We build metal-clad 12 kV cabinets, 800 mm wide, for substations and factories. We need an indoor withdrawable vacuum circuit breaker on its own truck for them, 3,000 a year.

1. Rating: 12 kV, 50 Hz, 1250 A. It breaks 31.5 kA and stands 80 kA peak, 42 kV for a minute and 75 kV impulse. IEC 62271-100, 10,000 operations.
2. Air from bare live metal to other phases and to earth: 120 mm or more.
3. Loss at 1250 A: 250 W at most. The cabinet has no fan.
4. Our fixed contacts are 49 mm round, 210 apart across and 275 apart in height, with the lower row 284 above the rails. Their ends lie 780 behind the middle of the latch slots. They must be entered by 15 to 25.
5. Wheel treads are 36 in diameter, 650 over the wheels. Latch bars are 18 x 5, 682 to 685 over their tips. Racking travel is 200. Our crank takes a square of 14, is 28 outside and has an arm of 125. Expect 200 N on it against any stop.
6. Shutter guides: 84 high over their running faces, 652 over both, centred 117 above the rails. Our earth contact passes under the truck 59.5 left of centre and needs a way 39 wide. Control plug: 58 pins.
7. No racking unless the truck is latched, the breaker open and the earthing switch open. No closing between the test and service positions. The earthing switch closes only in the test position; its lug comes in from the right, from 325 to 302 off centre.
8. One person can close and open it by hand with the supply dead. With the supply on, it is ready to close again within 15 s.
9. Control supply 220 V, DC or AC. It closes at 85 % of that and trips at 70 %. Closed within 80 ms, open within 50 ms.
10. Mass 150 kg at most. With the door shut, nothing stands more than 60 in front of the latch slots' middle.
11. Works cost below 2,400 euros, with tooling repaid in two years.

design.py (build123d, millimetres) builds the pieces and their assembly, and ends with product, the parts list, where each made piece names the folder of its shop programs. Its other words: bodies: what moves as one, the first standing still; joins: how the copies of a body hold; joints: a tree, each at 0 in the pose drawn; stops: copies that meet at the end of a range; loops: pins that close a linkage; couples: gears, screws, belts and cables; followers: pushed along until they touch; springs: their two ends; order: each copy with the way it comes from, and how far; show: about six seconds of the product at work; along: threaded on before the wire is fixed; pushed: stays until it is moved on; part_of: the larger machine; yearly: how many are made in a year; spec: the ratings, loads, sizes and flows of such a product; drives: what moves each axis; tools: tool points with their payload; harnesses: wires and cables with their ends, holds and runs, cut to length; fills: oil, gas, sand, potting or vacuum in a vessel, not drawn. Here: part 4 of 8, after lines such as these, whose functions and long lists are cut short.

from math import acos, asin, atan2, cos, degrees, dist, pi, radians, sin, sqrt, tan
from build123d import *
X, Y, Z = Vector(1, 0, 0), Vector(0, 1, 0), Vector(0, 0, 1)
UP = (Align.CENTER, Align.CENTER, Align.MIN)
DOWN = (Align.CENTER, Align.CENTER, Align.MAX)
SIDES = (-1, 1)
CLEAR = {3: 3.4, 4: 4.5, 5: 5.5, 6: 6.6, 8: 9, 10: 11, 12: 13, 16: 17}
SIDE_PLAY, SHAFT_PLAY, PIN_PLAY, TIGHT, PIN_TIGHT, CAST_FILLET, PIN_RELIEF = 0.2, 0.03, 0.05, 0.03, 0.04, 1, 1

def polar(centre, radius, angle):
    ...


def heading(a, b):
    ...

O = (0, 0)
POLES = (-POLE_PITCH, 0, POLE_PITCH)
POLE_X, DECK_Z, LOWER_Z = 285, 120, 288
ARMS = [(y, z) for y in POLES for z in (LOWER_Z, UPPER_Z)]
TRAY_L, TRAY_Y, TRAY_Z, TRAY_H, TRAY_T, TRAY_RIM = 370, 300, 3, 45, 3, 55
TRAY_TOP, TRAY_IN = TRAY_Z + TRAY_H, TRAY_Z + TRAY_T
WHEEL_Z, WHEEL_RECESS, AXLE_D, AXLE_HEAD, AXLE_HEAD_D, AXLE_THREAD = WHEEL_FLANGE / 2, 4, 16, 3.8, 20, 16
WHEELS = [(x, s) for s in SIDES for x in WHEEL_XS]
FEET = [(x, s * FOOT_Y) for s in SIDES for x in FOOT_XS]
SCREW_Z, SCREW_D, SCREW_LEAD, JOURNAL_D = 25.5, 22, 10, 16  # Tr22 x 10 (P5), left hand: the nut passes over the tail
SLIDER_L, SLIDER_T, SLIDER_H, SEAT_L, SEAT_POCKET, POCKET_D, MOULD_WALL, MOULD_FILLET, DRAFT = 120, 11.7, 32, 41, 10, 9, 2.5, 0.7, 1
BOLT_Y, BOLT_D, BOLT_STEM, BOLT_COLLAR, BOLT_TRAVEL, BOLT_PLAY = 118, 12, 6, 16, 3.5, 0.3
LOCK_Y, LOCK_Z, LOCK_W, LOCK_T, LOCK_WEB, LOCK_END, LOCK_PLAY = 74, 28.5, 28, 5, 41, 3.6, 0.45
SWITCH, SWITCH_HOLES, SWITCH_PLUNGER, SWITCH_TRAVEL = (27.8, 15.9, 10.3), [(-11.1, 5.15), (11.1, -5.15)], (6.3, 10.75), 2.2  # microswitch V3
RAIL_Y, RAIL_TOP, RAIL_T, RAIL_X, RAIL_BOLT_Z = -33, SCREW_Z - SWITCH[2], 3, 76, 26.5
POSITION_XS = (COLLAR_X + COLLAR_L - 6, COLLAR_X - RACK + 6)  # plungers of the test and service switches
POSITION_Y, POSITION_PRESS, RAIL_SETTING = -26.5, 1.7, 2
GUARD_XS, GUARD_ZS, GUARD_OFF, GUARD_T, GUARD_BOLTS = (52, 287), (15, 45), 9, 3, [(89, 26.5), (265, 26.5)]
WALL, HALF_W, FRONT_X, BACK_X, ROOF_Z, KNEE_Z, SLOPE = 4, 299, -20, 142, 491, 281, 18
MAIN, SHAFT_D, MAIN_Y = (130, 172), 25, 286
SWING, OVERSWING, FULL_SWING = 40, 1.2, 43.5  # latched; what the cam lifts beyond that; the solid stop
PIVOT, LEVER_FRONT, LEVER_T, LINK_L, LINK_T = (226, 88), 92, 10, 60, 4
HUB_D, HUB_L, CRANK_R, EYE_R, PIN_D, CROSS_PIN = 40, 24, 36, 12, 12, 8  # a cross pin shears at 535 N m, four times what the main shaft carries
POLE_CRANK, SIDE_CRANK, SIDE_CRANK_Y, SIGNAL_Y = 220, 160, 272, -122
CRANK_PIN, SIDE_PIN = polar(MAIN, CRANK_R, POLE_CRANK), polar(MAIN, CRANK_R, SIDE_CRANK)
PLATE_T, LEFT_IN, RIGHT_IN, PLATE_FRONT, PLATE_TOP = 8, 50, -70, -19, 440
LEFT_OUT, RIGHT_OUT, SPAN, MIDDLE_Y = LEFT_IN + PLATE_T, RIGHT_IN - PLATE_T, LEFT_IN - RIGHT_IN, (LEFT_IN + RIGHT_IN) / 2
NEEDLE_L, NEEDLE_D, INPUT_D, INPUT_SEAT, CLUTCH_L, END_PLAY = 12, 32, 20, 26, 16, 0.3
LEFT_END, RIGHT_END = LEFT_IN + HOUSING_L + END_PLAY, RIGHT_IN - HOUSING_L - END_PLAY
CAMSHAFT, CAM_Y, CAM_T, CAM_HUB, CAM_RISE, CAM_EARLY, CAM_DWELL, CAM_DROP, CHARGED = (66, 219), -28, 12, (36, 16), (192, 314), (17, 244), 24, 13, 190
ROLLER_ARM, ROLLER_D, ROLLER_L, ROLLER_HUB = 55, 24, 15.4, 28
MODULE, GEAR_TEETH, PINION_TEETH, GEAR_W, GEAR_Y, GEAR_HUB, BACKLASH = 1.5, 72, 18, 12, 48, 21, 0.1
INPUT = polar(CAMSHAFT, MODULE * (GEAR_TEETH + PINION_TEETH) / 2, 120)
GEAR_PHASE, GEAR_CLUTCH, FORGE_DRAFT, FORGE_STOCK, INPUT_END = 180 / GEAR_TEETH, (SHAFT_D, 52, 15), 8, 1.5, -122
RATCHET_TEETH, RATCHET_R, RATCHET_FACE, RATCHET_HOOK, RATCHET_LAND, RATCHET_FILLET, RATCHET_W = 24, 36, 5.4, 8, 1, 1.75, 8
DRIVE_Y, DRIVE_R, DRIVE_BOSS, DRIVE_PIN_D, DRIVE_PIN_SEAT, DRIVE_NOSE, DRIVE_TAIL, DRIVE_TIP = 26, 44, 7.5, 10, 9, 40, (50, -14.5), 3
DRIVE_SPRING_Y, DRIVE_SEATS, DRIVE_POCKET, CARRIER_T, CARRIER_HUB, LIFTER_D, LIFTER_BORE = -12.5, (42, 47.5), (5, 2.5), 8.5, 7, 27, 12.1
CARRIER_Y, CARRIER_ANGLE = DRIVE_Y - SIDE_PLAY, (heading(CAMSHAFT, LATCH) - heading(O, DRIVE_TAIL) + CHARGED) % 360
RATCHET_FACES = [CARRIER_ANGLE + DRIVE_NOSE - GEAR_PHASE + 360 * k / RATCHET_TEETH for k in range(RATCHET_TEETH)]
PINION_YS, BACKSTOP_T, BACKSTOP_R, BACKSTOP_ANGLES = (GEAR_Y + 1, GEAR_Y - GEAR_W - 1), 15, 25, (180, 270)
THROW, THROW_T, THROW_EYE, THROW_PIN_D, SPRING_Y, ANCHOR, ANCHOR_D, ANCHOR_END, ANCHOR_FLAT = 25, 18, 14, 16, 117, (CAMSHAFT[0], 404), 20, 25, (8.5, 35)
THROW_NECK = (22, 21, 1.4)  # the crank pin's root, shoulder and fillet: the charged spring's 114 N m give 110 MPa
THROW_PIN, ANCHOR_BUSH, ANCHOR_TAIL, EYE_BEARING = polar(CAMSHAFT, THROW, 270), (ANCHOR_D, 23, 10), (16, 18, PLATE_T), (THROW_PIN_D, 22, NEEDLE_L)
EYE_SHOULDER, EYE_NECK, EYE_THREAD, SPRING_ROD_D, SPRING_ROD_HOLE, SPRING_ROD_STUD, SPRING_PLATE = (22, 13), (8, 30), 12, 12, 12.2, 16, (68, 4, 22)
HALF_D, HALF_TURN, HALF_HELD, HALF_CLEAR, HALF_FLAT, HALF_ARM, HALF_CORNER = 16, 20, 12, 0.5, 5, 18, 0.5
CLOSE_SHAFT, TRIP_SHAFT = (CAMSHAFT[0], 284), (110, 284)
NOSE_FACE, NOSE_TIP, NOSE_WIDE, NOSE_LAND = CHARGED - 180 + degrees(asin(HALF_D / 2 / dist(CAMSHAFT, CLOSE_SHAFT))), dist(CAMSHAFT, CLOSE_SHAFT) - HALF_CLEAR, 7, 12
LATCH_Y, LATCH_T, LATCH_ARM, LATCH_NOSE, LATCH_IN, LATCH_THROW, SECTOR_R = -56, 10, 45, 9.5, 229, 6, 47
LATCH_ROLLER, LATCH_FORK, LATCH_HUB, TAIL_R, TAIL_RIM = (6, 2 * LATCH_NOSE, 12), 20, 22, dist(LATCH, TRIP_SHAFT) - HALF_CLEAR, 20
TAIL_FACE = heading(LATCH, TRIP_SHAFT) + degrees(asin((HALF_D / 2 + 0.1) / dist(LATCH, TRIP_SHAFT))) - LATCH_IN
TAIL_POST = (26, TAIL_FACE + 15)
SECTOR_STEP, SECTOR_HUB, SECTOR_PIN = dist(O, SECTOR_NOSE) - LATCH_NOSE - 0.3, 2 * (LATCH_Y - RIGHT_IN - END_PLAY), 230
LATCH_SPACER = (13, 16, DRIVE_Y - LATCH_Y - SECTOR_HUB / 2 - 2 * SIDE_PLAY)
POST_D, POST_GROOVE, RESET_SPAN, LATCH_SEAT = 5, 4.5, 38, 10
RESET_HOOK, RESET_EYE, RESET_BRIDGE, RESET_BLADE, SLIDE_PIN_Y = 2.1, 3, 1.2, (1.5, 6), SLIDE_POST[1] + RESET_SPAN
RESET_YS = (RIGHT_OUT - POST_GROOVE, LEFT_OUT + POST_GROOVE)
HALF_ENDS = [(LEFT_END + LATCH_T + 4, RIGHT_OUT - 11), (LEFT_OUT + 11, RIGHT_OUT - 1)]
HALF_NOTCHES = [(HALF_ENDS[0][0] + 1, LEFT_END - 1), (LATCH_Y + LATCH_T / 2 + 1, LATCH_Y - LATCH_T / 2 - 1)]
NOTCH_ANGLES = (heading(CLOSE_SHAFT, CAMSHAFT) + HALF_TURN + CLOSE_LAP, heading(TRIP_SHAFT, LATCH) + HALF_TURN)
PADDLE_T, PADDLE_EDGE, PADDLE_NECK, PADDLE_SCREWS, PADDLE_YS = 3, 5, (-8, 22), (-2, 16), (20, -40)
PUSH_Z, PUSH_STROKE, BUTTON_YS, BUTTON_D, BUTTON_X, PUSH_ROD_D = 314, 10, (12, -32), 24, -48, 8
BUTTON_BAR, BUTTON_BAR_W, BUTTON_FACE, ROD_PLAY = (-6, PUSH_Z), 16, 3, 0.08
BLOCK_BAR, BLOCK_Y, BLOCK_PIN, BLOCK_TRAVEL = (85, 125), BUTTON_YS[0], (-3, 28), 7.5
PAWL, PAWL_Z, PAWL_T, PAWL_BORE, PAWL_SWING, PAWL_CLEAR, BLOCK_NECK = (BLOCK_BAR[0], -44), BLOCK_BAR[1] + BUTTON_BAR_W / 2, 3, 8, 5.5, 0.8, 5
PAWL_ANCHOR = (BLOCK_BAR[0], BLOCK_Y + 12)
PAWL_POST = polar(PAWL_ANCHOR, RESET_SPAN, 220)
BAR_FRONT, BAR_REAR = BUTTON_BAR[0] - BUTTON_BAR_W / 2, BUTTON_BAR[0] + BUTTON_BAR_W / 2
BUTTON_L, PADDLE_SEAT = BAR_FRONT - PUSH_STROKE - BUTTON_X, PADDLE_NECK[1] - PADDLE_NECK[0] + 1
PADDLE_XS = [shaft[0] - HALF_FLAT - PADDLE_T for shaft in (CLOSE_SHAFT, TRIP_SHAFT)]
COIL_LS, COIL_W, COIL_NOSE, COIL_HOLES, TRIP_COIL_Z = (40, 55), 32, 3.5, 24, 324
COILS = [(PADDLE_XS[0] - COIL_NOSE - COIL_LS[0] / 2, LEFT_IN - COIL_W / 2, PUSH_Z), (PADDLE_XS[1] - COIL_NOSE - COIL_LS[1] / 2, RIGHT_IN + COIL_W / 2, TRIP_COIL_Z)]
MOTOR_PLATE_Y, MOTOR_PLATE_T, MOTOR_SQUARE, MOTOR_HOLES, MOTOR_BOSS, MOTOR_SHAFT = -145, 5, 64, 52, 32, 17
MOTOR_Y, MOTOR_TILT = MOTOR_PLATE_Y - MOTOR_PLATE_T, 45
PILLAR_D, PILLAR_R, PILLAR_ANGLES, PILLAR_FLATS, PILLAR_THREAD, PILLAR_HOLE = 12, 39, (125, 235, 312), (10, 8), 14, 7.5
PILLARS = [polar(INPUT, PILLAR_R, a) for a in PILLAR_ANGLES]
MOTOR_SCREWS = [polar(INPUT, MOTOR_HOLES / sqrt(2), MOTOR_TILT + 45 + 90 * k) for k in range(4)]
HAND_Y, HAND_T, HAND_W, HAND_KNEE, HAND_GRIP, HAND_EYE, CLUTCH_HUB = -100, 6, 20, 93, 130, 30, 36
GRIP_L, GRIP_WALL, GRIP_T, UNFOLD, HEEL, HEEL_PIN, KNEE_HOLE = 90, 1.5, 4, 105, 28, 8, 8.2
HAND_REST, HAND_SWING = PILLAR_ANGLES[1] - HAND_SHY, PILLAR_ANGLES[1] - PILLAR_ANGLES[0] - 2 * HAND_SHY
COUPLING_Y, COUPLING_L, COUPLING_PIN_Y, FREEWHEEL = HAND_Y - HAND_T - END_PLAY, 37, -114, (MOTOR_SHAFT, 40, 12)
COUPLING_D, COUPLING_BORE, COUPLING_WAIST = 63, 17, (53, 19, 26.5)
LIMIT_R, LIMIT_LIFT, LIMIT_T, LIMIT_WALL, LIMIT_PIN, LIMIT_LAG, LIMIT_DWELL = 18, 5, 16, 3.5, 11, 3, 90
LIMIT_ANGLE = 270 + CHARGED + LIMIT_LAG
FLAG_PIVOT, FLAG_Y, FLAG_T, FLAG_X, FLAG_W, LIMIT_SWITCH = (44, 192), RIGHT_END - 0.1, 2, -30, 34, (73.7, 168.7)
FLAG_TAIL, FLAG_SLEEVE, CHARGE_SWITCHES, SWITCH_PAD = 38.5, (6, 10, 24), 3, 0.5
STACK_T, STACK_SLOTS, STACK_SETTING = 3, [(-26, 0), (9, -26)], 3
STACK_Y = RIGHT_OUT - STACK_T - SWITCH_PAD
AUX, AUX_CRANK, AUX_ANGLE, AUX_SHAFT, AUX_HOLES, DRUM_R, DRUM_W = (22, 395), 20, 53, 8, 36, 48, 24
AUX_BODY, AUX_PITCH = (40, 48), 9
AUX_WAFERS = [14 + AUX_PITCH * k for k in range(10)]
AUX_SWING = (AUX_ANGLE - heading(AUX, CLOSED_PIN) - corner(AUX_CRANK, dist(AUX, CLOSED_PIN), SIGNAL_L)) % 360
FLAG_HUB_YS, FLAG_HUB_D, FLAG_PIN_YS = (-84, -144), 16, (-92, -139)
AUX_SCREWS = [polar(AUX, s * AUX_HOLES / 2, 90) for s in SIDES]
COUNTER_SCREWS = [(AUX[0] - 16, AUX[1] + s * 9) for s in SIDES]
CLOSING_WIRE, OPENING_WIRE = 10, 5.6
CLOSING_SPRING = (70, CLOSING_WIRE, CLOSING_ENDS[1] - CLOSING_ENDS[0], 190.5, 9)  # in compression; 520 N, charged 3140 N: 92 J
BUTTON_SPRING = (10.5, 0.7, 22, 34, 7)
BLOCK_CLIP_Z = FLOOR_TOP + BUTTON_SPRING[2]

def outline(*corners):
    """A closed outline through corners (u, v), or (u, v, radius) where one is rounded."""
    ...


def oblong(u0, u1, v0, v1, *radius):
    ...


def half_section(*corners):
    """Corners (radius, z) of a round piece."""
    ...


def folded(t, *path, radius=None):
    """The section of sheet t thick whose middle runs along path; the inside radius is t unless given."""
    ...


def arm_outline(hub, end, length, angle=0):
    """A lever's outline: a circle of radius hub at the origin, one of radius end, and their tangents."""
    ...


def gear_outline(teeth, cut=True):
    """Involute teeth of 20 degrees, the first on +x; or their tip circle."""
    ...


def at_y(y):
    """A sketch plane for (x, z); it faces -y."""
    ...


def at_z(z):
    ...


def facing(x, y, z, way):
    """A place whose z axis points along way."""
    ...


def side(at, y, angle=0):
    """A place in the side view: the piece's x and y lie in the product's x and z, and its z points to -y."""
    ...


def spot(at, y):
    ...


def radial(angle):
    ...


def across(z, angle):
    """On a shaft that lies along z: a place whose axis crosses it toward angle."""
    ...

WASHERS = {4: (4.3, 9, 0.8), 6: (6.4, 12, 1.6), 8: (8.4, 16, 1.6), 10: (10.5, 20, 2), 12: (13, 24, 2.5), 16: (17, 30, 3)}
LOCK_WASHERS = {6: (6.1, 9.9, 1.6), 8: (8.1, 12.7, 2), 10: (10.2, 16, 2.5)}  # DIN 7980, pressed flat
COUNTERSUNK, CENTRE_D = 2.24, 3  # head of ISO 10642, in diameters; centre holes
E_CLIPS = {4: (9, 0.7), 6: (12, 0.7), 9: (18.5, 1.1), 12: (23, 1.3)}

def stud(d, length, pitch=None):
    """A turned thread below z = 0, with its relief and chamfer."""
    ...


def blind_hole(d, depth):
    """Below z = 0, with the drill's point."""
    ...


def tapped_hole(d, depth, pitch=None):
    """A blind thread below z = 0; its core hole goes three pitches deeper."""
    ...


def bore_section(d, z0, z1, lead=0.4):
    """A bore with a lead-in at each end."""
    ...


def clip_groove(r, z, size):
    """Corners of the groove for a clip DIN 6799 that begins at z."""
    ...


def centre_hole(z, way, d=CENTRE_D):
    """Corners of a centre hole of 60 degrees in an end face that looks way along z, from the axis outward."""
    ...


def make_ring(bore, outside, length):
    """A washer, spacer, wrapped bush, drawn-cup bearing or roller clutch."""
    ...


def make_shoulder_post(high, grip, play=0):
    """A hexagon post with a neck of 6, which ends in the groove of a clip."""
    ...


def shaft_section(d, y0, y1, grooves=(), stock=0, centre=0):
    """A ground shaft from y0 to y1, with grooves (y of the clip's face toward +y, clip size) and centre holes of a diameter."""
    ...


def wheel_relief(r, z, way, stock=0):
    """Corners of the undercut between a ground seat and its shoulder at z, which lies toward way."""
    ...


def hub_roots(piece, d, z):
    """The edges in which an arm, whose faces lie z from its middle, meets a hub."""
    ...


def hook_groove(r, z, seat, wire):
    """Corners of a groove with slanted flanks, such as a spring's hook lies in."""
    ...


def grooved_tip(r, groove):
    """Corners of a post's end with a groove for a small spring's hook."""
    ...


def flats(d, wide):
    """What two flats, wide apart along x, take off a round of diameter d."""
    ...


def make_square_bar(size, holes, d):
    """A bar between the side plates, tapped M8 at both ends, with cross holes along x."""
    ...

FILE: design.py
def make_spring_anchor(stock=0):
    """It rocks in both side plates, with the right one's inner face at z = 0; the closing spring bears on its flat, and the spring's rod slides through it."""
    r, tail, clip, spring = (ANCHOR_D - SHAFT_PLAY) / 2, (ANCHOR_TAIL[0] - SHAFT_PLAY) / 2, -PLATE_T - SIDE_PLAY - E_CLIPS[12][1], SPRING_Y - RIGHT_IN
    with BuildPart() as anchor:
        revolve(half_section(*centre_hole(clip - 3, -1), (tail - 0.5, clip - 3), (tail + stock, clip - 2.5 + stock), *clip_groove(tail + stock, clip, 12), (tail + stock, SIDE_PLAY),
                             (r - 0.5, SIDE_PLAY), (r + stock, SIDE_PLAY + 0.5 + stock), (r + stock, spring + ANCHOR_END - 1 - stock), (r - 1, spring + ANCHOR_END),
                             *centre_hole(spring + ANCHOR_END, 1)[::-1]), Axis.Z)
        if not stock:
            with Locations(across(spring, 90)):
                Hole(SPRING_ROD_HOLE / 2)
            extrude(Plane.YZ * oblong(ANCHOR_FLAT[0], ANCHOR_D, spring - ANCHOR_FLAT[1], spring + 2 * ANCHOR_END, 1), ANCHOR_D, both=True, mode=Mode.SUBTRACT)
    return anchor.part


def make_spring_eye(stock=0):
    """Its needle bearing runs on the crank pin; the lower spring plate lies on its shoulders."""
    (wide, shoulder), (neck, top), r = EYE_SHOULDER, EYE_NECK, EYE_BEARING[1] / 2 + 8
    with BuildPart() as eye:
        extrude(outline((-wide, -r, 16), (wide, -r, 16), (wide, shoulder, 1), (neck, shoulder, 1), (neck, top), (-neck, top), (-neck, shoulder, 1), (-wide, shoulder, 1)), NEEDLE_L / 2, both=True)
        Hole((EYE_BEARING[1] - TIGHT) / 2 - stock)
        if not stock:
            with Locations(facing(0, top, 0, Y)):
                add(tapped_hole(8, EYE_THREAD), mode=Mode.SUBTRACT)
    return eye.part


SPRING_ROD_L = ANCHOR[1] + ANCHOR_D / 2 + 1 - THROW_PIN[1] - EYE_NECK[1]


def make_spring_rod():
    """It guides the closing spring. Its nut draws the spring down on the bench and keeps it caged when the unit is taken out; fitted, the nut stands clear of the anchor."""
    with BuildPart() as rod:
        Cylinder(SPRING_ROD_D / 2, SPRING_ROD_L, align=UP)
        revolve(stud(8, EYE_THREAD - 2), Axis.Z)
        revolve(Pos(0, 0, SPRING_ROD_L) * Rot(180, 0, 0) * stud(10, SPRING_ROD_STUD), Axis.Z)
    return rod.part


def make_spring_plate():
    """Its back lies on z = 0; the spigot centres the closing spring, and the hollow takes the eye's neck."""
    (d, t, high), spigot = SPRING_PLATE, CLOSING_SPRING[0] / 2 - CLOSING_WIRE - 0.5
    hole, hollow, deep = SPRING_ROD_HOLE / 2, EYE_NECK[0] + 3, EYE_NECK[1] - EYE_SHOULDER[1] + 1
    with BuildPart() as plate:
        revolve(half_section((hollow, 0), (d / 2 - 0.5, 0), (d / 2, 0.5), (d / 2, t), (spigot, t), (spigot, 2 * t), (spigot - 1, 2 * t + 1), (15, 2 * t + 1, 2), (15, high - 1), (14, high),
                             (hole, high), (hole, deep), (hollow, deep)), Axis.Z)
    return plate.part


CAM_PIN_Y = CAM_Y + (CAM_T + CAM_HUB[1]) / 2
CAMSHAFT_PINS = [(LEFT_END + THROW_T / 2, 180), (CARRIER_Y + (CARRIER_HUB - CARRIER_T) / 2, CARRIER_ANGLE + 90)]


def make_camshaft(stock=0):
    with BuildPart() as shaft:
        revolve(shaft_section(SHAFT_D, LEFT_END + THROW_T, RIGHT_END - LIMIT_T - 2, stock=stock, centre=CENTRE_D), Axis.Z)
        if not stock:
            with Locations((0, 0, -GEAR_Y)):
                Cylinder((SHAFT_D + TIGHT) / 2, GEAR_CLUTCH[2], align=UP)  # seat of the gear's clutch
            with Locations(*[across(-y, a) for y, a in (*CAMSHAFT_PINS, (CAM_PIN_Y, 0))]):
                Hole(CROSS_PIN / 2)
            with Locations(across(LIMIT_PIN - RIGHT_END, LIMIT_ANGLE + 90)):
                Hole(2.5)
    return shaft.part


def cam_lift(turn):
    """How far the cam has swung the main shaft, with the camshaft turned so far. A short harmonic rise, which brings the contacts together, lies on a long one,
    which presses them home so gently that the closing spring outweighs the load at every point: the stroke cannot stall."""
    (start, top), (early, knee) = CAM_RISE, CAM_EARLY
    return sum(lift * (1 - cos(pi * min(max((turn - start) / (end - start), 0), 1))) / 2 for lift, end in ((early, knee), (SWING + OVERSWING - early, top)))


def roller_on_cam(turn):
    """The roller's centre as the cam sees it."""
    roller = polar(MAIN, ROLLER_ARM, SIDE_CRANK + cam_lift(turn))
    return Vector(*polar(O, dist(CAMSHAFT, roller), heading(CAMSHAFT, roller) + turn))


def cam_point(turn, stock=0):
    inward = Z.cross(roller_on_cam(turn + 0.01) - roller_on_cam(turn - 0.01)).normalized()
    return roller_on_cam(turn) + inward * (ROLLER_D / 2 - stock)


def make_closing_cam(stock=0):
    (start, top), end, foot = CAM_RISE, CAM_RISE[1] + CAM_DWELL, CAM_RISE[1] + CAM_DWELL - CAM_DROP - 360
    with BuildPart() as cam:
        with BuildSketch():
            with BuildLine():
                for first, last in ((start, CAM_EARLY[1]), (CAM_EARLY[1], top)):
                    Spline(*[cam_point(turn, stock) for turn in range(first, last + 1, 2)])
                dwell = ThreePointArc(*[cam_point(turn, stock) for turn in (top, (top + end) / 2, end)])
                base = ThreePointArc(*[cam_point(turn, stock) for turn in (foot, (foot + start) / 2, start)])
                Line(dwell @ 1, base @ 0)
            make_face()
            fillet(vertices().sort_by_distance(base @ 0)[0], ROLLER_D / 3 - stock)
        extrude(amount=CAM_T / 2, both=True)
        Cylinder(CAM_HUB[0] / 2, CAM_T / 2 + CAM_HUB[1], align=DOWN)
        fillet(hub_roots(cam, CAM_HUB[0], CAM_T / 2), CAST_FILLET / 2)
        Hole(SHAFT_D / 2 - stock)
        if not stock:
            with Locations(across(CAM_Y - CAM_PIN_Y, 0)):
                Hole(CROSS_PIN / 2)
    return cam.part


def gear_forging(stock):
    """The half section of the charging gear as forged, parted in the rim's middle, with a web in the bore."""
    lean, middle, rim, hub, bore = tan(radians(FORGE_DRAFT)), GEAR_W / 2, MODULE * (GEAR_TEETH / 2 + 1) + stock, RATCHET_R + stock, GEAR_CLUTCH[1] / 2 - 2 * stock
    return half_section((0, middle - 3), (bore - (middle - 3 + stock) * lean, middle - 3, 3), (bore, -stock, 1.5), (rim, -stock, 1.5), (rim + (middle + stock) * lean, middle), (rim, GEAR_W + stock, 1.5),
                        (hub + (GEAR_HUB - GEAR_W) * lean, GEAR_W + stock, 4), (hub, GEAR_HUB + stock, 2), (bore, GEAR_HUB + stock, 2), (bore - (GEAR_HUB - middle) * lean, middle + 3, 5), (0, middle + 3))


def on_tooth(angle, depth):
    """A point on the face of the ratchet's tooth at angle, so far in from its tip."""
    return polar(polar(O, RATCHET_R, angle), -depth, angle - RATCHET_HOOK)


def ratchet_outline():
    """The faces look clockwise and are undercut, so that the load draws the pawl in."""
    return outline(*[c for a in RATCHET_FACES for c in ((*on_tooth(a, RATCHET_FACE), RATCHET_FILLET), on_tooth(a, 0), on_tooth(a + RATCHET_LAND, 0))])


def make_charging_gear(stock=0):
    """Its ratchet drives the camshaft through the driving pawl. It runs on a sprag clutch, by which the closing camshaft takes gear and flywheel along."""
    with BuildPart() as gear:
        extrude(gear_outline(GEAR_TEETH, cut=not stock), GEAR_W, dir=Z)
        Cylinder(RATCHET_R + 0.3, GEAR_HUB if stock else GEAR_HUB - RATCHET_W, align=UP)
        if not stock:
            extrude(at_z(GEAR_HUB) * ratchet_outline(), -RATCHET_W)
        revolve(bore_section(GEAR_CLUTCH[1] - TIGHT - 2 * stock, 0, GEAR_HUB, 0.4 + stock), Axis.Z, mode=Mode.SUBTRACT)
    return gear.part


def make_pawl_carrier(stock=0):
    """Pinned to the camshaft; the driving pawl lies against z = 0, and its spring stands in the lug."""
    lug = oblong(RATCHET_R, DRIVE_SEATS[0], DRIVE_SPRING_Y - 4.5, DRIVE_SPRING_Y + 4.5, CAST_FILLET)
    with BuildPart() as carrier:
        extrude(outline((0, 17), (0, -17), (DRIVE_R, -20, 4), (DRIVE_R + 9.5, -5, 9), (DRIVE_R + 9.5, 9, 9)), CARRIER_T)
        extrude(lug, -RATCHET_W)
        with Locations((0, 0, CARRIER_T)):
            Cylinder(HUB_D / 2, CARRIER_T + CARRIER_HUB, rotation=(0, 0, 180), align=DOWN)
        fillet(hub_roots(carrier, HUB_D, 0), CAST_FILLET)
        Hole(SHAFT_D / 2 - stock)
        with Locations((DRIVE_R, 0)):
            Hole(DRIVE_PIN_SEAT / 2 - stock)
        if not stock:
            with Locations(across((CARRIER_T - CARRIER_HUB) / 2, 90)):
                Hole(CROSS_PIN / 2)
            with Locations(facing(DRIVE_SEATS[0], DRIVE_SPRING_Y, -SIDE_PLAY - RATCHET_W / 2, X)):
                add(blind_hole(*DRIVE_POCKET), mode=Mode.SUBTRACT)
    return carrier.part


def make_driving_pawl(stock=0):
    """The camshaft's axis is at the origin. Once the spring is over dead centre the lifter presses the tail in, the nose leaves the ratchet, and motor and hand lever run free.
    Leaving the undercut takes a quarter of a degree, which the gear's clutch gives as it winds up."""
    (x, y), under, back, nose = DRIVE_TAIL, DRIVE_SEATS[1], DRIVE_R + DRIVE_BOSS, DRIVE_NOSE - 0.3
    with BuildPart() as pawl:
        extrude(outline((*on_tooth(nose, RATCHET_FACE - 0.2), RATCHET_FILLET + 0.1), (*on_tooth(nose, -3), 1), (back, 8, 12), (back, -4, 20), (x + DRIVE_TIP + 0.4, y - DRIVE_TIP, DRIVE_TIP),
                        (under, y - DRIVE_TIP, 1), (under, -DRIVE_BOSS, 1), (RATCHET_R + 0.5, -DRIVE_BOSS, DRIVE_BOSS), (RATCHET_R + 0.5, 11, 6),
                        (*polar(O, RATCHET_R + 0.5, DRIVE_NOSE + RATCHET_LAND - 360 / RATCHET_TEETH), 6)), RATCHET_W / 2, both=True)
        with Locations((DRIVE_R, 0)):
            Hole(DRIVE_PIN_D / 2 - stock)
        if not stock:
            with Locations(facing(under, DRIVE_SPRING_Y, 0, -X)):
                add(blind_hole(*DRIVE_POCKET), mode=Mode.SUBTRACT)
    return pawl.part


def make_driving_pin(stock=0):
    """Its head lies on z = 0; it is pressed into the carrier up to its shoulder."""
    r, seat, head, step = (DRIVE_PIN_D - PIN_PLAY) / 2, (DRIVE_PIN_SEAT + PIN_TIGHT) / 2, DRIVE_PIN_D / 2 + 1.5, RATCHET_W + 2 * SIDE_PLAY
    with BuildPart() as pin:
        revolve(half_section((0, -1.2), (head - 0.3, -1.2), (head, -0.9), (head, 0), *wheel_relief(r, 0, -1, stock), (r + stock, step), *wheel_relief(seat, step, -1, stock),
                             (seat + stock, step + CARRIER_T - 0.5 - stock), (seat - 0.5, step + CARRIER_T), (0, step + CARRIER_T)), Axis.Z)
    return pin.part


def make_pawl_lifter():
    """A roller on the latch's axle, whose hub reaches to the left plate."""
    r, hub, long = LIFTER_D / 2, LATCH_SPACER[1] / 2, LEFT_IN - SIDE_PLAY - DRIVE_Y
    with BuildPart() as lifter:
        revolve(half_section((0, 0), (r - 0.5, 0), (r, 0.5), (r, RATCHET_W - 0.5), (r - 0.5, RATCHET_W), (hub, RATCHET_W, 1), (hub, long), (0, long)), Axis.Z)
        Hole(LIFTER_BORE / 2)
    return lifter.part


def make_pinion_shaft(stock=0):
    """Its long journal runs in the backstop, a needle bearing and the hand lever's clutch; the coupling is pinned to its end."""
    journal, body, seat, (left, right) = (INPUT_D - SHAFT_PLAY) / 2, INPUT_D / 2 + 1.5, (COUPLING_BORE - SHAFT_PLAY) / 2, PINION_YS
    start, near, far, step, end = 0.5 - LEFT_IN - NEEDLE_L, END_PLAY - LEFT_IN, -RIGHT_IN - CLUTCH_L - END_PLAY, -COUPLING_Y, -INPUT_END
    with BuildPart() as shaft:
        revolve(half_section(*centre_hole(start, -1), (journal - 1, start), (journal + stock, start + 1 + stock), *wheel_relief(journal, near, 1, stock), (body, near),
                             *hook_groove(body, -CAM_Y, INPUT_D / 2, CAM_T + 4), (body, far),  # the groove lets the cam by
                             *wheel_relief(journal, far, -1, stock), (journal + stock, step), *wheel_relief(seat, step, -1, stock), (seat + stock, end - 1 - stock), (seat - 1, end),
                             *centre_hole(end, 1)[::-1]), Axis.Z)
        extrude(at_z(-left) * gear_outline(PINION_TEETH, cut=not stock), left - right, dir=Z)
        if not stock:
            with Locations(across(-COUPLING_PIN_Y, 0)):
                Hole(2.5)
    return shaft.part


def make_backstop_housing(stock=0):
    """Its roller clutch keeps the closing spring from turning the pinion back between strokes of the hand lever, and when the motor stops."""
    with BuildPart() as housing:
        with BuildSketch():
            for angle in BACKSTOP_ANGLES:
                add(arm_outline(CLUTCH_HUB / 2, 8, BACKSTOP_R, angle))
        extrude(amount=BACKSTOP_T, dir=Z)
        Hole((INPUT_SEAT - TIGHT) / 2 - stock)
        if not stock:
            with Locations(*[polar(O, BACKSTOP_R, angle) for angle in BACKSTOP_ANGLES]):
                Hole(3)
    return housing.part


EYE_JOURNAL = [SPRING_Y - LEFT_END - THROW_T + s * (NEEDLE_L / 2 + 0.8) for s in SIDES]


def make_crank_pin(stock=0, cast=False):
    """The spring crank's pin, which grows out of its outer face; the journal is the track of the eye's needles."""
    (root, shoulder, blend), (step, clip), journal = THROW_NECK, EYE_JOURNAL, (THROW_PIN_D - SHAFT_PLAY) / 2
    tip = clip + 4
    turned = [(shoulder / 2, step), *wheel_relief(journal, step, -1, stock), *clip_groove(journal + stock, clip, 12), (journal + stock, tip - 1 - stock), (journal - 1, tip), (0, tip)]
    rough = [(shoulder / 2, step), (journal + stock, tip + stock), (0, tip + stock)]
    with BuildPart() as pin:
        revolve(half_section((0, -1), (THROW_EYE - 1, -1), (THROW_EYE - 1, 0), (root / 2, 0, blend), *(rough if cast else turned)), Axis.Z)
    return Pos(THROW, 0, -THROW_T) * Rot(180, 0, 0) * pin.part

def make_spring_crank(stock=0):
    """Crank and pin are one piece, with the pin on +x; when the spring is charged its long nose rests on the closing half-shaft."""
    with BuildPart() as crank:
        extrude(arm_outline(HUB_D / 2, THROW_EYE, THROW), -THROW_T, dir=Z)
        extrude(Rot(0, 0, NOSE_FACE) * outline(O, (NOSE_TIP, 0), polar(O, NOSE_TIP, NOSE_WIDE), polar(O, HUB_D / 2 - 1, 55)), -LATCH_T)
        fillet(crank.new_edges.filter_by_position(Axis.Z, -LATCH_T - 1, -1), CAST_FILLET)
        add(make_crank_pin(stock, cast=bool(stock)))
        if stock:
            extrude(Rot(0, 0, NOSE_FACE) * oblong(NOSE_TIP - NOSE_LAND, NOSE_TIP + stock, -stock, NOSE_WIDE), -LATCH_T)
        else:
            with Locations(across(-THROW_T / 2, 90)):
                Hole(CROSS_PIN / 2)
        Hole(SHAFT_D / 2 - stock)
    return crank.part


HALF_CLIP_YS = (LEFT_IN - SIDE_PLAY, RIGHT_IN + SIDE_PLAY + E_CLIPS[12][1])


def make_half_shaft(k, stock=0):
    """Half of it is cut away over its notch; turned by HALF_TURN, the flat faces toward the latch's pivot and lets the latch by."""
    (left, right), paddle_y = HALF_NOTCHES[k], PADDLE_YS[k]
    with BuildPart() as shaft:
        revolve(shaft_section(HALF_D, *HALF_ENDS[k], [(y, 12) for y in HALF_CLIP_YS], stock, CENTRE_D), Axis.Z)
        if not stock:
            notch = Rot(0, 0, NOTCH_ANGLES[k]) * (Plane.XZ * oblong(0, HALF_D, -left, -right, HALF_CORNER))
            seat = Pos(0, 0, -paddle_y - sum(PADDLE_NECK) / 2) * (Plane.XZ * oblong(-HALF_D, -HALF_FLAT, -PADDLE_SEAT / 2, PADDLE_SEAT / 2, HALF_CORNER))
            for flat in (notch, seat):
                extrude(flat, HALF_D, both=True, mode=Mode.SUBTRACT)
            with Locations(*[across(-paddle_y - v, 0) for v in PADDLE_SCREWS]):
                Hole(2)
            with Locations(across(-RESET_YS[k], 90)):
                Hole(POST_D / 2)
    return shaft.part


def make_closing_half_shaft():
    with BuildPart() as shaft:
        add(make_half_shaft(0))
        with Locations(across(-BLOCK_Y, 0)):
            Hole((POST_D - TIGHT) / 2)  # for the pin that pushes the blocking rod
    return shaft.part


def make_trip_half_shaft():
    return make_half_shaft(1)


def latch_tail(stock=0):
    """Its face rests on the trip half-shaft. Its rim is an arc about the pivot, which keeps the half-shaft turned aside until the latch has fallen in."""
    with BuildSketch() as tail:
        with BuildLine():
            rim = CenterArc(O, TAIL_R + stock, 0, TAIL_RIM)
            Polyline(rim @ 1, *[polar(O, TAIL_R, TAIL_RIM)] * bool(stock), (0, LATCH_HUB / 2 + 3), (0, 3 - LATCH_HUB / 2), (TAIL_R - 1.5 * NOSE_LAND, 0), rim @ 0)
        make_face()
        if stock:
            add(oblong(TAIL_R - NOSE_LAND, TAIL_R + stock, -stock, 0))
    return Rot(0, 0, TAIL_FACE) * tail.sketch


def make_latch_gap():
    """The room for the roller in the latch's fork."""
    half = LATCH_ROLLER[2] / 2 + SIDE_PLAY
    with BuildPart() as gap:
        extrude(Plane.XZ * oblong(LATCH_ARM - LATCH_NOSE - 2, LATCH_ARM + 50, -half, half, CAST_FILLET), LATCH_HUB / 2, both=True)
    return gap.part


def make_paddle():
    """Button and coil push it, the trip coil on its horn; x lies along its half-shaft."""
    (a, b), (left, right) = PADDLE_NECK, [COILS[1][1] - PADDLE_YS[1] + s * PADDLE_EDGE for s in SIDES]
    top, horn = [z - CLOSE_SHAFT[1] + PADDLE_EDGE for z in (PUSH_Z, TRIP_COIL_Z)]
    with BuildPart() as paddle:
        extrude(outline((a, -6, 1), (b, -6, 1), (b, 8, 3), (-left, top, 3), (right + 4, top, 3), (right, horn, 3), (left, horn, 3), (left, top, 3), (a, 14, 3)), PADDLE_T)
        with Locations(*[(v, 0) for v in PADDLE_SCREWS]):
            Hole(CLEAR[4] / 2)
    return paddle.part


def make_trip_latch(stock=0):
    """The roller in its fork, on +x, props the sector."""
    with BuildPart() as latch:
        extrude(latch_tail(stock), LATCH_T / 2, both=True)
        Cylinder(LATCH_HUB / 2, SECTOR_HUB, rotation=(0, 0, 120))
        fillet(hub_roots(latch, LATCH_HUB, LATCH_T / 2), CAST_FILLET)
        extrude(arm_outline(8, 6.5, LATCH_ARM), LATCH_FORK / 2, both=True)
        add(make_latch_gap(), mode=Mode.SUBTRACT)
        Hole(PIN_D / 2 + 1 - stock)
        if not stock:
            for at, d in (((LATCH_ARM, 0), LATCH_ROLLER[0] - TIGHT), (polar(O, *TAIL_POST), POST_D)):
                with Locations(at):
                    Hole(d / 2)
    return latch.part


def make_latch_spacer():
    return make_ring(*LATCH_SPACER)


def make_latch_axle(stock=0):
    """It has no groove: latch, spacer and pawl lifter fill it from plate to plate."""
    r, seat = (PIN_D - SHAFT_PLAY) / 2 + stock, (LATCH_SEAT - PIN_PLAY) / 2
    first, last = [[*centre_hole(end, way), (seat - 1, end), (seat, end - way), (seat, shoulder), (r, shoulder)] for end, shoulder, way in ((-LEFT_OUT, -LEFT_IN, -1), (-RIGHT_OUT, -RIGHT_IN, 1))]
    with BuildPart() as axle:
        revolve(half_section(*first, *last[::-1]), Axis.Z)
    return axle.part


def pressed_foot(buried):
    """Corners of a post's knurled foot, which is pressed in as far as z = 0."""
    r = (POST_D + TIGHT) / 2
    return [(0, -buried), (r - 0.4, -buried), (r, 0.8 - buried)]


def make_spring_post():
    with BuildPart() as post:
        revolve(half_section(*pressed_foot(PLATE_T - 0.5), *grooved_tip((POST_D + TIGHT) / 2, POST_GROOVE)), Axis.Z)
    return post.part


def make_reset_arm(milled=True):
    """The spring's hook passes through the eye in its flat end."""
    (thick, long), tip = RESET_BLADE, HALF_ARM + RESET_BRIDGE / 2
    with BuildPart() as arm:
        revolve(half_section(*pressed_foot(HALF_D / 2 - 1), ((POST_D + TIGHT) / 2, tip), (0, tip)), Axis.Z)
        if milled:
            extrude(at_z(tip - long) * flats(POST_D, thick), long, dir=Z, mode=Mode.SUBTRACT)
            with Locations(across(tip - RESET_BRIDGE - RESET_EYE / 2, 0)):
                Hole(RESET_EYE / 2)
    return arm.part


def make_push_rod(tip):
    """Along z, which is the product's x; the button is pressed onto its knurled end."""
    r, start = (PUSH_ROD_D - ROD_PLAY) / 2, BUTTON_X + BUTTON_FACE
    with BuildPart() as rod:
        revolve(half_section((0, start), (r - 0.5, start), (r, start + 1), *clip_groove(r, BAR_REAR, 6), (r, tip, r), (0, tip)), Axis.Z)
    return rod.part


def make_closing_rod():
    return make_push_rod(PADDLE_XS[0])


def make_trip_rod():
    return make_push_rod(PADDLE_XS[1])


def make_blocking_rod():
    """The closing half-shaft can only turn if this rod can go down. Between the truck's end positions the stop collar holds it up, and while the breaker is closed the pawl in its neck."""
    r, low, high = (PUSH_ROD_D - ROD_PLAY) / 2, LOCK_WEB + 2 * LOCK_T, CLOSE_SHAFT[1] - POST_D / 2
    neck, foot, shoulder = BLOCK_NECK / 2, PAWL_Z - PAWL_CLEAR, PAWL_Z + PAWL_T + PAWL_CLEAR
    with BuildPart() as rod:
        revolve(half_section((0, low), (r, low, r), *clip_groove(r, BLOCK_CLIP_Z, 6), (r, foot + neck - r), (neck, foot), (neck, shoulder), (r, shoulder), (r, high, r), (0, high)), Axis.Z)
    return rod.part


def make_blocking_pawl():
    """It swings on top of its bar. With the breaker open, the middle crank presses on its upturned tab and keeps its fork out of the blocking rod's neck."""
    t, edge, hub, fork, feeler = PAWL_T, -PUSH_ROD_D / 2 - PAWL_CLEAR, PAWL_BORE, BLOCK_Y - PAWL[1], CRANK_PIN[0] - EYE_R - PAWL[0] - PAWL_T / 2
    (x, y), (neck_x, neck_y), notch = (PAWL_POST[0] - PAWL[0], PAWL_POST[1] - PAWL[1]), polar(O, fork, 90 + PAWL_SWING), BLOCK_NECK / 2 + SIDE_PLAY
    with BuildPart() as pawl:
        extrude(outline((hub, -hub, 7), (hub, 5, 7), (edge, 20, 5), (edge, fork + 7, 1), (edge - 10, fork + 7, 3), (x - 7, y + 6, 6), (x - 7, y - 6, 6), (-hub, -hub, 7)), t)
        extrude(at_y(-PAWL[1]) * folded(t, (edge, t / 2), (feeler, t / 2), (feeler, CRANK_PIN[1] + 4 - PAWL_Z)), LEVER_T / 2 - 1, both=True)
        extrude(oblong(neck_x - BLOCK_NECK / 2, hub, neck_y - notch, neck_y + notch, notch), t, mode=Mode.SUBTRACT)
        Hole(PAWL_BORE / 2)
        with Locations((x, y)):
            Hole(POST_D / 2)
    return pawl.part


def make_pawl_pin():
    """Its shoulder lies on the bar at z = 0."""
    r, head, grip = (PAWL_BORE - ROD_PLAY) / 2, PAWL_BORE / 2 + 2.5, PAWL_T + SIDE_PLAY
    with BuildPart() as pin:
        revolve(half_section(*pressed_foot(BUTTON_BAR_W - 4), ((POST_D + TIGHT) / 2, 0), (r, 0), (r, grip), (head, grip), (head, grip + 1.5), (head - 0.5, grip + 2), (0, grip + 2)), Axis.Z)
    return pin.part


def make_pawl_bar():
    with BuildPart() as bar:
        add(make_square_bar(BUTTON_BAR_W, [BLOCK_Y], PUSH_ROD_D))
        with Locations(*[across(MIDDLE_Y - y, 0) for _, y in (PAWL, PAWL_ANCHOR)]):
            Hole(POST_D / 2)
    return bar.part


def make_button():
    """Its face lies on z = 0; its skirt meets the guide bar at the end of the stroke."""
    seat, r, bore, floor = BAR_FRONT - BUTTON_SPRING[2] - BUTTON_X, BUTTON_D / 2, PUSH_ROD_D / 2, BUTTON_FACE
    with BuildPart() as button:
        revolve(half_section((0, 0), (r - 0.4, 0, 2), (r, BUTTON_L), (r - 2, BUTTON_L), (r - 2.4, floor, 0.5), (6.2, floor, 0.5), (6, seat),
                             (bore + 0.3, seat), (bore - 0.05, seat - 1), (bore - 0.13, floor, 0.5), (0, floor)), Axis.Z)
    return button.part


def make_coil_frame(long):
    """Its plunger runs along z; its base, with two threads M4, faces +x."""
    with BuildPart() as frame:
        Box(COIL_W, COIL_W, long)
        Box(COIL_W - 8, COIL_W, long - 6, mode=Mode.SUBTRACT)
        Cylinder(COIL_W / 2 - 4.5, long)
        Hole(2.05)
        with Locations((0, 0, long / 2 - 10)):
            Cylinder(6.05, long, align=DOWN, mode=Mode.SUBTRACT)
        with Locations(*[facing(COIL_W / 2, 0, s * COIL_HOLES / 2, X) for s in SIDES]):
            Hole(2, 4)
    return frame.part


def make_coil_plunger(long):
    face, end = long / 2 - 10 - PUSH_STROKE, long / 2
    with BuildPart() as plunger:
        revolve(half_section((0, -end - 8), (6, -end - 8), (6, face), (2, face), (2, end), (3.5, end), (3.5, end + 0.7), (2, end + 0.7), (2, end + COIL_NOSE, 2), (0, end + COIL_NOSE)), Axis.Z)
    return plunger.part


def make_lever_hub(stock=0):
    """It holds the hand lever's roller clutch; z = 0 is its face toward the side plate."""
    long, r, spigot, seat, bore = RIGHT_END - HAND_Y, CLUTCH_HUB / 2, HAND_EYE / 2 - 0.05, (INPUT_SEAT - TIGHT) / 2, INPUT_D / 2 + 0.05
    with BuildPart() as hub:
        revolve(half_section((seat + 0.5, 0), (r - 0.5, 0), (r, 0.5), (r, long), (spigot, long), (spigot, long + HAND_T - 1), (spigot - 1, long + HAND_T), (bore, long + HAND_T), (bore, CLUTCH_L),
                             (seat - stock, CLUTCH_L), (seat - stock, 0.5 + stock)), Axis.Z)
    return hub.part


def make_hand_lever():
    """It reaches along +x through the cover; the handle folds about its end."""
    with BuildPart() as lever:
        with BuildSketch():
            add(arm_outline(HAND_W / 2, HAND_W / 2, HAND_KNEE))
            Circle(CLUTCH_HUB / 2 + 4)
            for x, d in ((0, HAND_EYE), (HAND_KNEE - HEEL, HEEL_PIN - TIGHT), (HAND_KNEE, KNEE_HOLE)):
                with Locations((x, 0)):
                    Circle(d / 2, mode=Mode.SUBTRACT)
        extrude(amount=HAND_T, dir=Z)
    return lever.part


def make_lever_handle():
    """Folded up, it lies against the cover. Folded out until its heel meets the lever's pin, it keeps the hand 45 clear of the cover over the whole stroke."""
    half, heel = HAND_W / 2, polar(O, HEEL, HAND_REST + 90 - UNFOLD)[1] + HEEL_PIN / 2
    with BuildPart() as handle:
        extrude(outline((HAND_GRIP, -half, 8), (HAND_GRIP, half, 8), (-HEEL - 5, half, 4), (-HEEL - 5, heel, 2), (-half - 4, heel, 4), (-half + 3, -half, 6)), GRIP_T)
        Hole(KNEE_HOLE / 2)
    return handle.part


def make_lever_grip():
    """As it sits, stretched over the handle, whose end lies at the origin."""
    half = HAND_W / 2
    with BuildPart() as grip:
        extrude(at_z(-GRIP_WALL) * outline((-half - GRIP_WALL, GRIP_L), (-half - GRIP_WALL, -GRIP_WALL, 9), (half + GRIP_WALL, -GRIP_WALL, 9), (half + GRIP_WALL, GRIP_L)), GRIP_T + 2 * GRIP_WALL)
        fillet(grip.edges().filter_by(Plane.XY).filter_by_position(Axis.Y, -HAND_W, GRIP_L - 1), GRIP_WALL)
        extrude(at_z(TIGHT) * outline((-half, GRIP_L), (-half, 0, 8), (half, 0, 8), (half, GRIP_L)), GRIP_T - 2 * TIGHT, mode=Mode.SUBTRACT)
    return grip.part


def make_coupling(stock=0):
    """It is the flywheel that slows the closing stroke, so that the trip latch has time to fall in; its freewheel lets it run ahead of the motor. The signal link passes through its waist."""
    (bore, outside, wide), (waist, start, end) = FREEWHEEL, COUPLING_WAIST
    seat, rim, shaft, floor = (outside - TIGHT) / 2, COUPLING_D / 2, COUPLING_BORE / 2, COUPLING_L - wide
    with BuildPart() as coupling:
        revolve(half_section((shaft, 0), (rim - 1, 0), (rim, 1), (rim, start), (waist / 2, start), (waist / 2, end), (rim, end), (rim, COUPLING_L - 1), (rim - 1, COUPLING_L),
                             (seat + 0.5, COUPLING_L), (seat - stock, COUPLING_L - 0.5 - stock), (seat - stock, floor), (bore / 2 + 5, floor), (bore / 2 + 5, floor - 7), (shaft, floor - 7)), Axis.Z)
        with Locations(across(COUPLING_Y - COUPLING_PIN_Y, 0)):
            Hole(2.5)
    return coupling.part


def make_motor_pillar(milled=True):
    long, (wide, deep) = RIGHT_OUT - MOTOR_PLATE_Y, PILLAR_FLATS
    with BuildPart() as pillar:
        Cylinder(PILLAR_D / 2, long, align=UP)
        revolve(stud(8, PLATE_T), Axis.Z)
        with Locations((0, 0, long)):
            add(tapped_hole(6, PILLAR_THREAD), mode=Mode.SUBTRACT)
        if milled:
            extrude(at_z(long - deep) * flats(PILLAR_D, wide), deep, dir=Z, mode=Mode.SUBTRACT)
    return pillar.part


def make_motor_plate():
    """It floats on its pillars until the coupling has centred the motor on the pinion; then its screws are tightened."""
    with BuildPart() as plate:
        extrude(outline((PLATE_FRONT, INPUT[1] - 46, 10), (INPUT[0] + 46, INPUT[1] - 46, 10), (INPUT[0] + 46, INPUT[1] + 30, 10), (AUX[0] + 24, AUX[1] - 40, 10), (AUX[0] + 24, AUX[1] + 28, 8),
                        (AUX[0] - 24, AUX[1] + 28, 8), (PLATE_FRONT, INPUT[1] + 30, 10)), MOTOR_PLATE_T)
        for places, d in (([INPUT], MOTOR_BOSS + 0.2), (PILLARS, PILLAR_HOLE), (MOTOR_SCREWS, CLEAR[5]), (AUX_SCREWS, CLEAR[5]), ([AUX], AUX_SHAFT + 2)):
            with Locations(*places):
                Hole(d / 2)
    return plate.part


def make_motor_case():
    """Its flange lies on z = 0."""
    with BuildPart() as case:
        with BuildSketch():
            RectangleRounded(MOTOR_SQUARE, MOTOR_SQUARE, 6)
        extrude(amount=42)
        revolve(half_section((0, -3), (MOTOR_BOSS / 2, -3), (MOTOR_BOSS / 2, 0), (28, 0), (28, 112, 4), (10, 112), (10, 117, 1), (0, 117)), Axis.Z)
        Hole(MOTOR_SHAFT / 2 + 0.05, 20)
        with GridLocations(MOTOR_HOLES, MOTOR_HOLES, 2, 2):
            Hole(2.5, 10)
    return case.part


def make_motor_shaft():
    with BuildPart() as shaft:
        revolve(shaft_section(MOTOR_SHAFT + SHAFT_PLAY + TIGHT, 24, -20), Axis.Z)
    return shaft.part


def make_limit_cam(drilled=True):
    """Its lobe keeps the charge switches pressed until the auxiliary switch has broken the closing coil's current."""
    bore, hub, lean = SHAFT_D / 2 + 0.1, SHAFT_D / 2 + LIMIT_WALL, LIMIT_T * tan(radians(DRAFT))
    with BuildPart() as cam:
        Cylinder(LIMIT_R, LIMIT_WALL - 0.5, align=UP)
        revolve(Plane.XZ * oblong(0, LIMIT_R + LIMIT_LIFT, 0, LIMIT_WALL - 0.5), Axis.Z, LIMIT_DWELL)
        for angle in (0, LIMIT_DWELL):
            extrude(arm_outline(14, 4, LIMIT_R + LIMIT_LIFT - 4, angle), LIMIT_WALL - 0.5, dir=Z)
        revolve(half_section((0, 0), (hub + 1.5, 0), (hub + 1.5, LIMIT_WALL - 0.5), (hub, LIMIT_WALL - 0.5, 1), (hub - lean, LIMIT_T), (0, LIMIT_T)), Axis.Z)
        Cone(bore, bore + 0.6 * lean, LIMIT_T, align=UP, mode=Mode.SUBTRACT)
        if drilled:
            with Locations(across(LIMIT_PIN, 90)):
                Hole(2.5)
    return cam.part


def make_charge_flag():
    """Its weight keeps its nose on the limit cam; charged, the flag rises and the folded tail presses the three charge switches."""
    t, front, tail = FLAG_T, FLAG_X - FLAG_PIVOT[0], FLAG_TAIL - 3 * FLAG_T
    nose = (CAMSHAFT[0] - FLAG_PIVOT[0], CAMSHAFT[1] - LIMIT_R - FLAG_PIVOT[1])
    peak, reach = nose[1] + 3 * (sqrt(2) - 1), FLAG_Y - STACK_Y + CHARGE_SWITCHES * SWITCH[2]
    with BuildPart() as flag:
        extrude(outline((front + 10, -17), (front + 22, -6), (tail, -6), (tail, 1), (nose[0] + peak - 1, 1), (nose[0], peak, 3), (nose[0] - peak + 2, 2), (4, 7, 3), (front + 22, 7),
                        (front + 10, 17)), t)
        extrude(Plane.XZ * folded(t, (front + 10, t / 2), (front + t / 2, t / 2), (front + t / 2, -FLAG_W)), 17, both=True)
        extrude(at_y(1) * folded(t, (tail, t / 2), (FLAG_TAIL, t / 2), (FLAG_TAIL, reach)), 7)
        Cylinder(FLAG_SLEEVE[1] / 2 + 4, t, align=UP)
        Hole(FLAG_SLEEVE[1] / 2 + 0.05)
    return flag.part


def make_flag_sleeve(bore=FLAG_SLEEVE[0]):
    """The charge flag's hub: it keeps the tail square over all three switches."""
    return make_ring(bore, *FLAG_SLEEVE[1:])


def make_switch_carrier():
    """With the spring charged it is slid up until the flag presses the charge switches by 1.9 of their 2.2, and clamped."""
    (left, level), (middle, low) = STACK_SLOTS
    with BuildPart() as carrier:
        with BuildSketch():
            add(outline((left - 7, level + 10, 3), (left - 7, level - 8, 3), (middle - 7, low - 8, 3), (middle + 7, low - 8, 3), (middle + 7, level + 10, 3)))
            with Locations(*STACK_SLOTS):
                SlotCenterToCenter(STACK_SETTING, CLEAR[4], rotation=90, mode=Mode.SUBTRACT)
        extrude(amount=STACK_T)
        with Locations(*SWITCH_HOLES):
            Hole(1.5)
    return carrier.part


def make_switch_pad():
    """It insulates the charge switches and their tabs from the side plate."""
    long, high, _ = SWITCH
    with BuildPart() as pad:
        extrude(oblong(-long / 2 - 2, long / 2 + 10, -high / 2 - 10, high / 2 + 2, 2), SWITCH_PAD)
        with Locations(*SWITCH_HOLES):
            Hole(CLEAR[3] / 2)
    return pad.part


def make_flag_post():
    with BuildPart() as post:
        add(make_shoulder_post(RIGHT_OUT - FLAG_Y, FLAG_SLEEVE[2], PIN_PLAY))
        revolve(stud(5, PLATE_T), Axis.Z)
    return post.part


def make_position_flag():
    """The auxiliary switch's crank, with one tab for open and one for closed."""
    t = FLAG_T
    with BuildPart() as flag:
        extrude(arm_outline(17, EYE_R - 1, AUX_CRANK, AUX_ANGLE), t, dir=Z)
        for angle in (180, 180 + AUX_SWING):
            extrude(Rot(0, 0, angle) * (Plane.XZ * folded(t, (0, t / 2), (DRUM_R - t / 2, t / 2), (DRUM_R - t / 2, -DRUM_W))), 14, both=True)
        Hole(FLAG_HUB_D / 2 + 0.05)
        with Locations(polar(O, AUX_CRANK, AUX_ANGLE)):
            Hole(PIN_D / 2)
    return flag.part


def make_flag_hub():
    """It joins the flag, the auxiliary switch and the counter."""
    with BuildPart() as hub:
        Cylinder(FLAG_HUB_D / 2, FLAG_HUB_YS[0] - FLAG_HUB_YS[1], align=UP)
        Hole(AUX_SHAFT / 2)
        with Locations(*[across(FLAG_HUB_YS[0] - y, 0) for y in FLAG_PIN_YS]):
            Hole(1.5)
    return hub.part


def make_auxiliary_switch():
    """Ten wafers, each one contact with a screw terminal above and below; its flange lies on z = 0."""
    with BuildPart() as switch:
        with BuildSketch():
            RectangleRounded(*AUX_BODY, 3)
        extrude(amount=AUX_WAFERS[-1] + 12)
        with Locations(*[(0, 0, z - AUX_PITCH / 2) for z in (*AUX_WAFERS, AUX_WAFERS[-1] + AUX_PITCH)]):
            Box(22, AUX_BODY[1] + 14, 1.5)
            Box(AUX_BODY[0] / 2 + 1.5, AUX_BODY[1] - 6, 1.5, align=(Align.MAX, Align.CENTER, Align.CENTER))
        with Locations(*[facing(0, s * AUX_BODY[1] / 2, z, Y * s) for s in SIDES for z in AUX_WAFERS]):
            Hole(2, 4)
        screws = [facing(-AUX_BODY[0] / 2, s * 16, z, -X) for s in SIDES for z in AUX_WAFERS]
        with BuildSketch(*screws):
            Circle(3.2)
            Circle(2.7, mode=Mode.SUBTRACT)
            Rectangle(6, 0.8)
        extrude(amount=-1.5, mode=Mode.SUBTRACT)
        Hole(AUX_SHAFT / 2 + 0.02, 20)
        with GridLocations(0, AUX_HOLES, 1, 2):
            Hole(2.5, 8)
    return switch.part


def make_auxiliary_shaft():
    with BuildPart() as shaft:
        revolve(shaft_section(AUX_SHAFT, 22, -20), Axis.Z)
        with Locations(across(MOTOR_Y - FLAG_PIN_YS[1], 0)):
            Hole(1.5)
    return shaft.part


def make_counter():
    """Five figures behind a window toward -x; its side lies on z = 0."""
    front = FLAG_X - AUX[0]
    with BuildPart() as counter:
        extrude(oblong(front, 12, -15, 15, 4), -44)
        with Locations((front, 0, -22)):
            Box(2, 9, 30, mode=Mode.SUBTRACT)
        Hole(AUX_SHAFT / 2 + 0.02, 20)
        with Locations(*[(x - AUX[0], z - AUX[1]) for x, z in COUNTER_SCREWS]):
            Hole(2, 6)
    return counter.part


def make_counter_shaft():
    with BuildPart() as shaft:
        revolve(shaft_section(AUX_SHAFT, 20, -30), Axis.Z)
        with Locations(across(RIGHT_IN - FLAG_PIN_YS[0], 0)):
            Hole(1.5)
    return shaft.part


# ================================================================ Assembly


def copies(piece, places):
    return [place * piece for place in places]


def from_left(at, y):
    """A place in the side view whose z axis points to +y."""
    return facing(*spot(at, y), Y)


def stretched(a, b, y, hook=0):
    """The place of a spring that runs from a to b in the side view and begins so far behind a."""
    angle = heading(a, b)
    return Location(Plane(spot(polar(a, -hook, angle), y), x_dir=radial(angle + 90), z_dir=radial(angle)))


def lying(a, b, z):
    """The place of a reset spring that lies level between posts at a and b."""
    angle = heading(a, b)
    return Location(Plane((*polar(a, -RESET_HOOK, angle), z), x_dir=polar(O, 1, angle - 90), z_dir=polar(O, 1, angle)))


def in_beam(x, y):
    """A place at each end of the beam: the piece's x points outward, its z to the rear."""
    return [facing(x, s * y, SCREW_Z, X) * Rot(0, 0, 90 - 90 * s) for s in SIDES]


def on_cheeks(holes, off):
    return [facing(*spot(at, s * (HALF_W + off)), Y * s) for s in SIDES for at in holes]


def in_poles(high, x=0, flip=0):
    return [Pos(POLE_X + x, y, DECK_Z + high) * Rot(flip, 0, 0) for y in POLES]


def on_arms(x):
    return [facing(x, y, z, X) for y, z in ARMS]


def on_screw(x, way=1):
    return facing(x, 0, SCREW_Z, X * way)


def lifted(places, by, turn=0):
    return [place * Pos(0, 0, by) * Rot(0, 0, turn) for place in places]


def behind(places, by):
    """The places on the other side of what is so thick."""
    return [place * Pos(0, 0, -by) * Rot(180, 0, 0) for place in places]


def per_wheel(y, way=1):
    return [facing(x, s * y, WHEEL_Z, Y * (s * way)) for x, s in WHEELS]


W6, W8, W10, W12 = [WASHERS[d][2] for d in (6, 8, 10, 12)]
LOCKED = {d: WASHERS[d][2] + thick for d, (_, _, thick) in LOCK_WASHERS.items()}
SHAFTS = (CLOSE_SHAFT, TRIP_SHAFT)
FOOT_SEATS = [facing(x, y, TRAY_TOP - TRAY_T, -Z) for x, y in FEET]
LOCKING_BOLTS = [facing(0, s * BOLT_Y, SCREW_Z, -X) for s in SIDES]
LOCK_ENDS = [facing(-LOCK_PLAY, LOCK_Y, LOCK_Z, -X), facing(TRAY_L + LOCK_PLAY, LOCK_Y, LOCK_Z, X)]
GUARD_SEATS = [side(at, -TRAY_Y - GUARD_OFF - GUARD_T) for at in GUARD_BOLTS]
POSITION_STACKS = [Pos(x - SWITCH_PLUNGER[0], POSITION_Y, RAIL_TOP) for x in POSITION_XS]
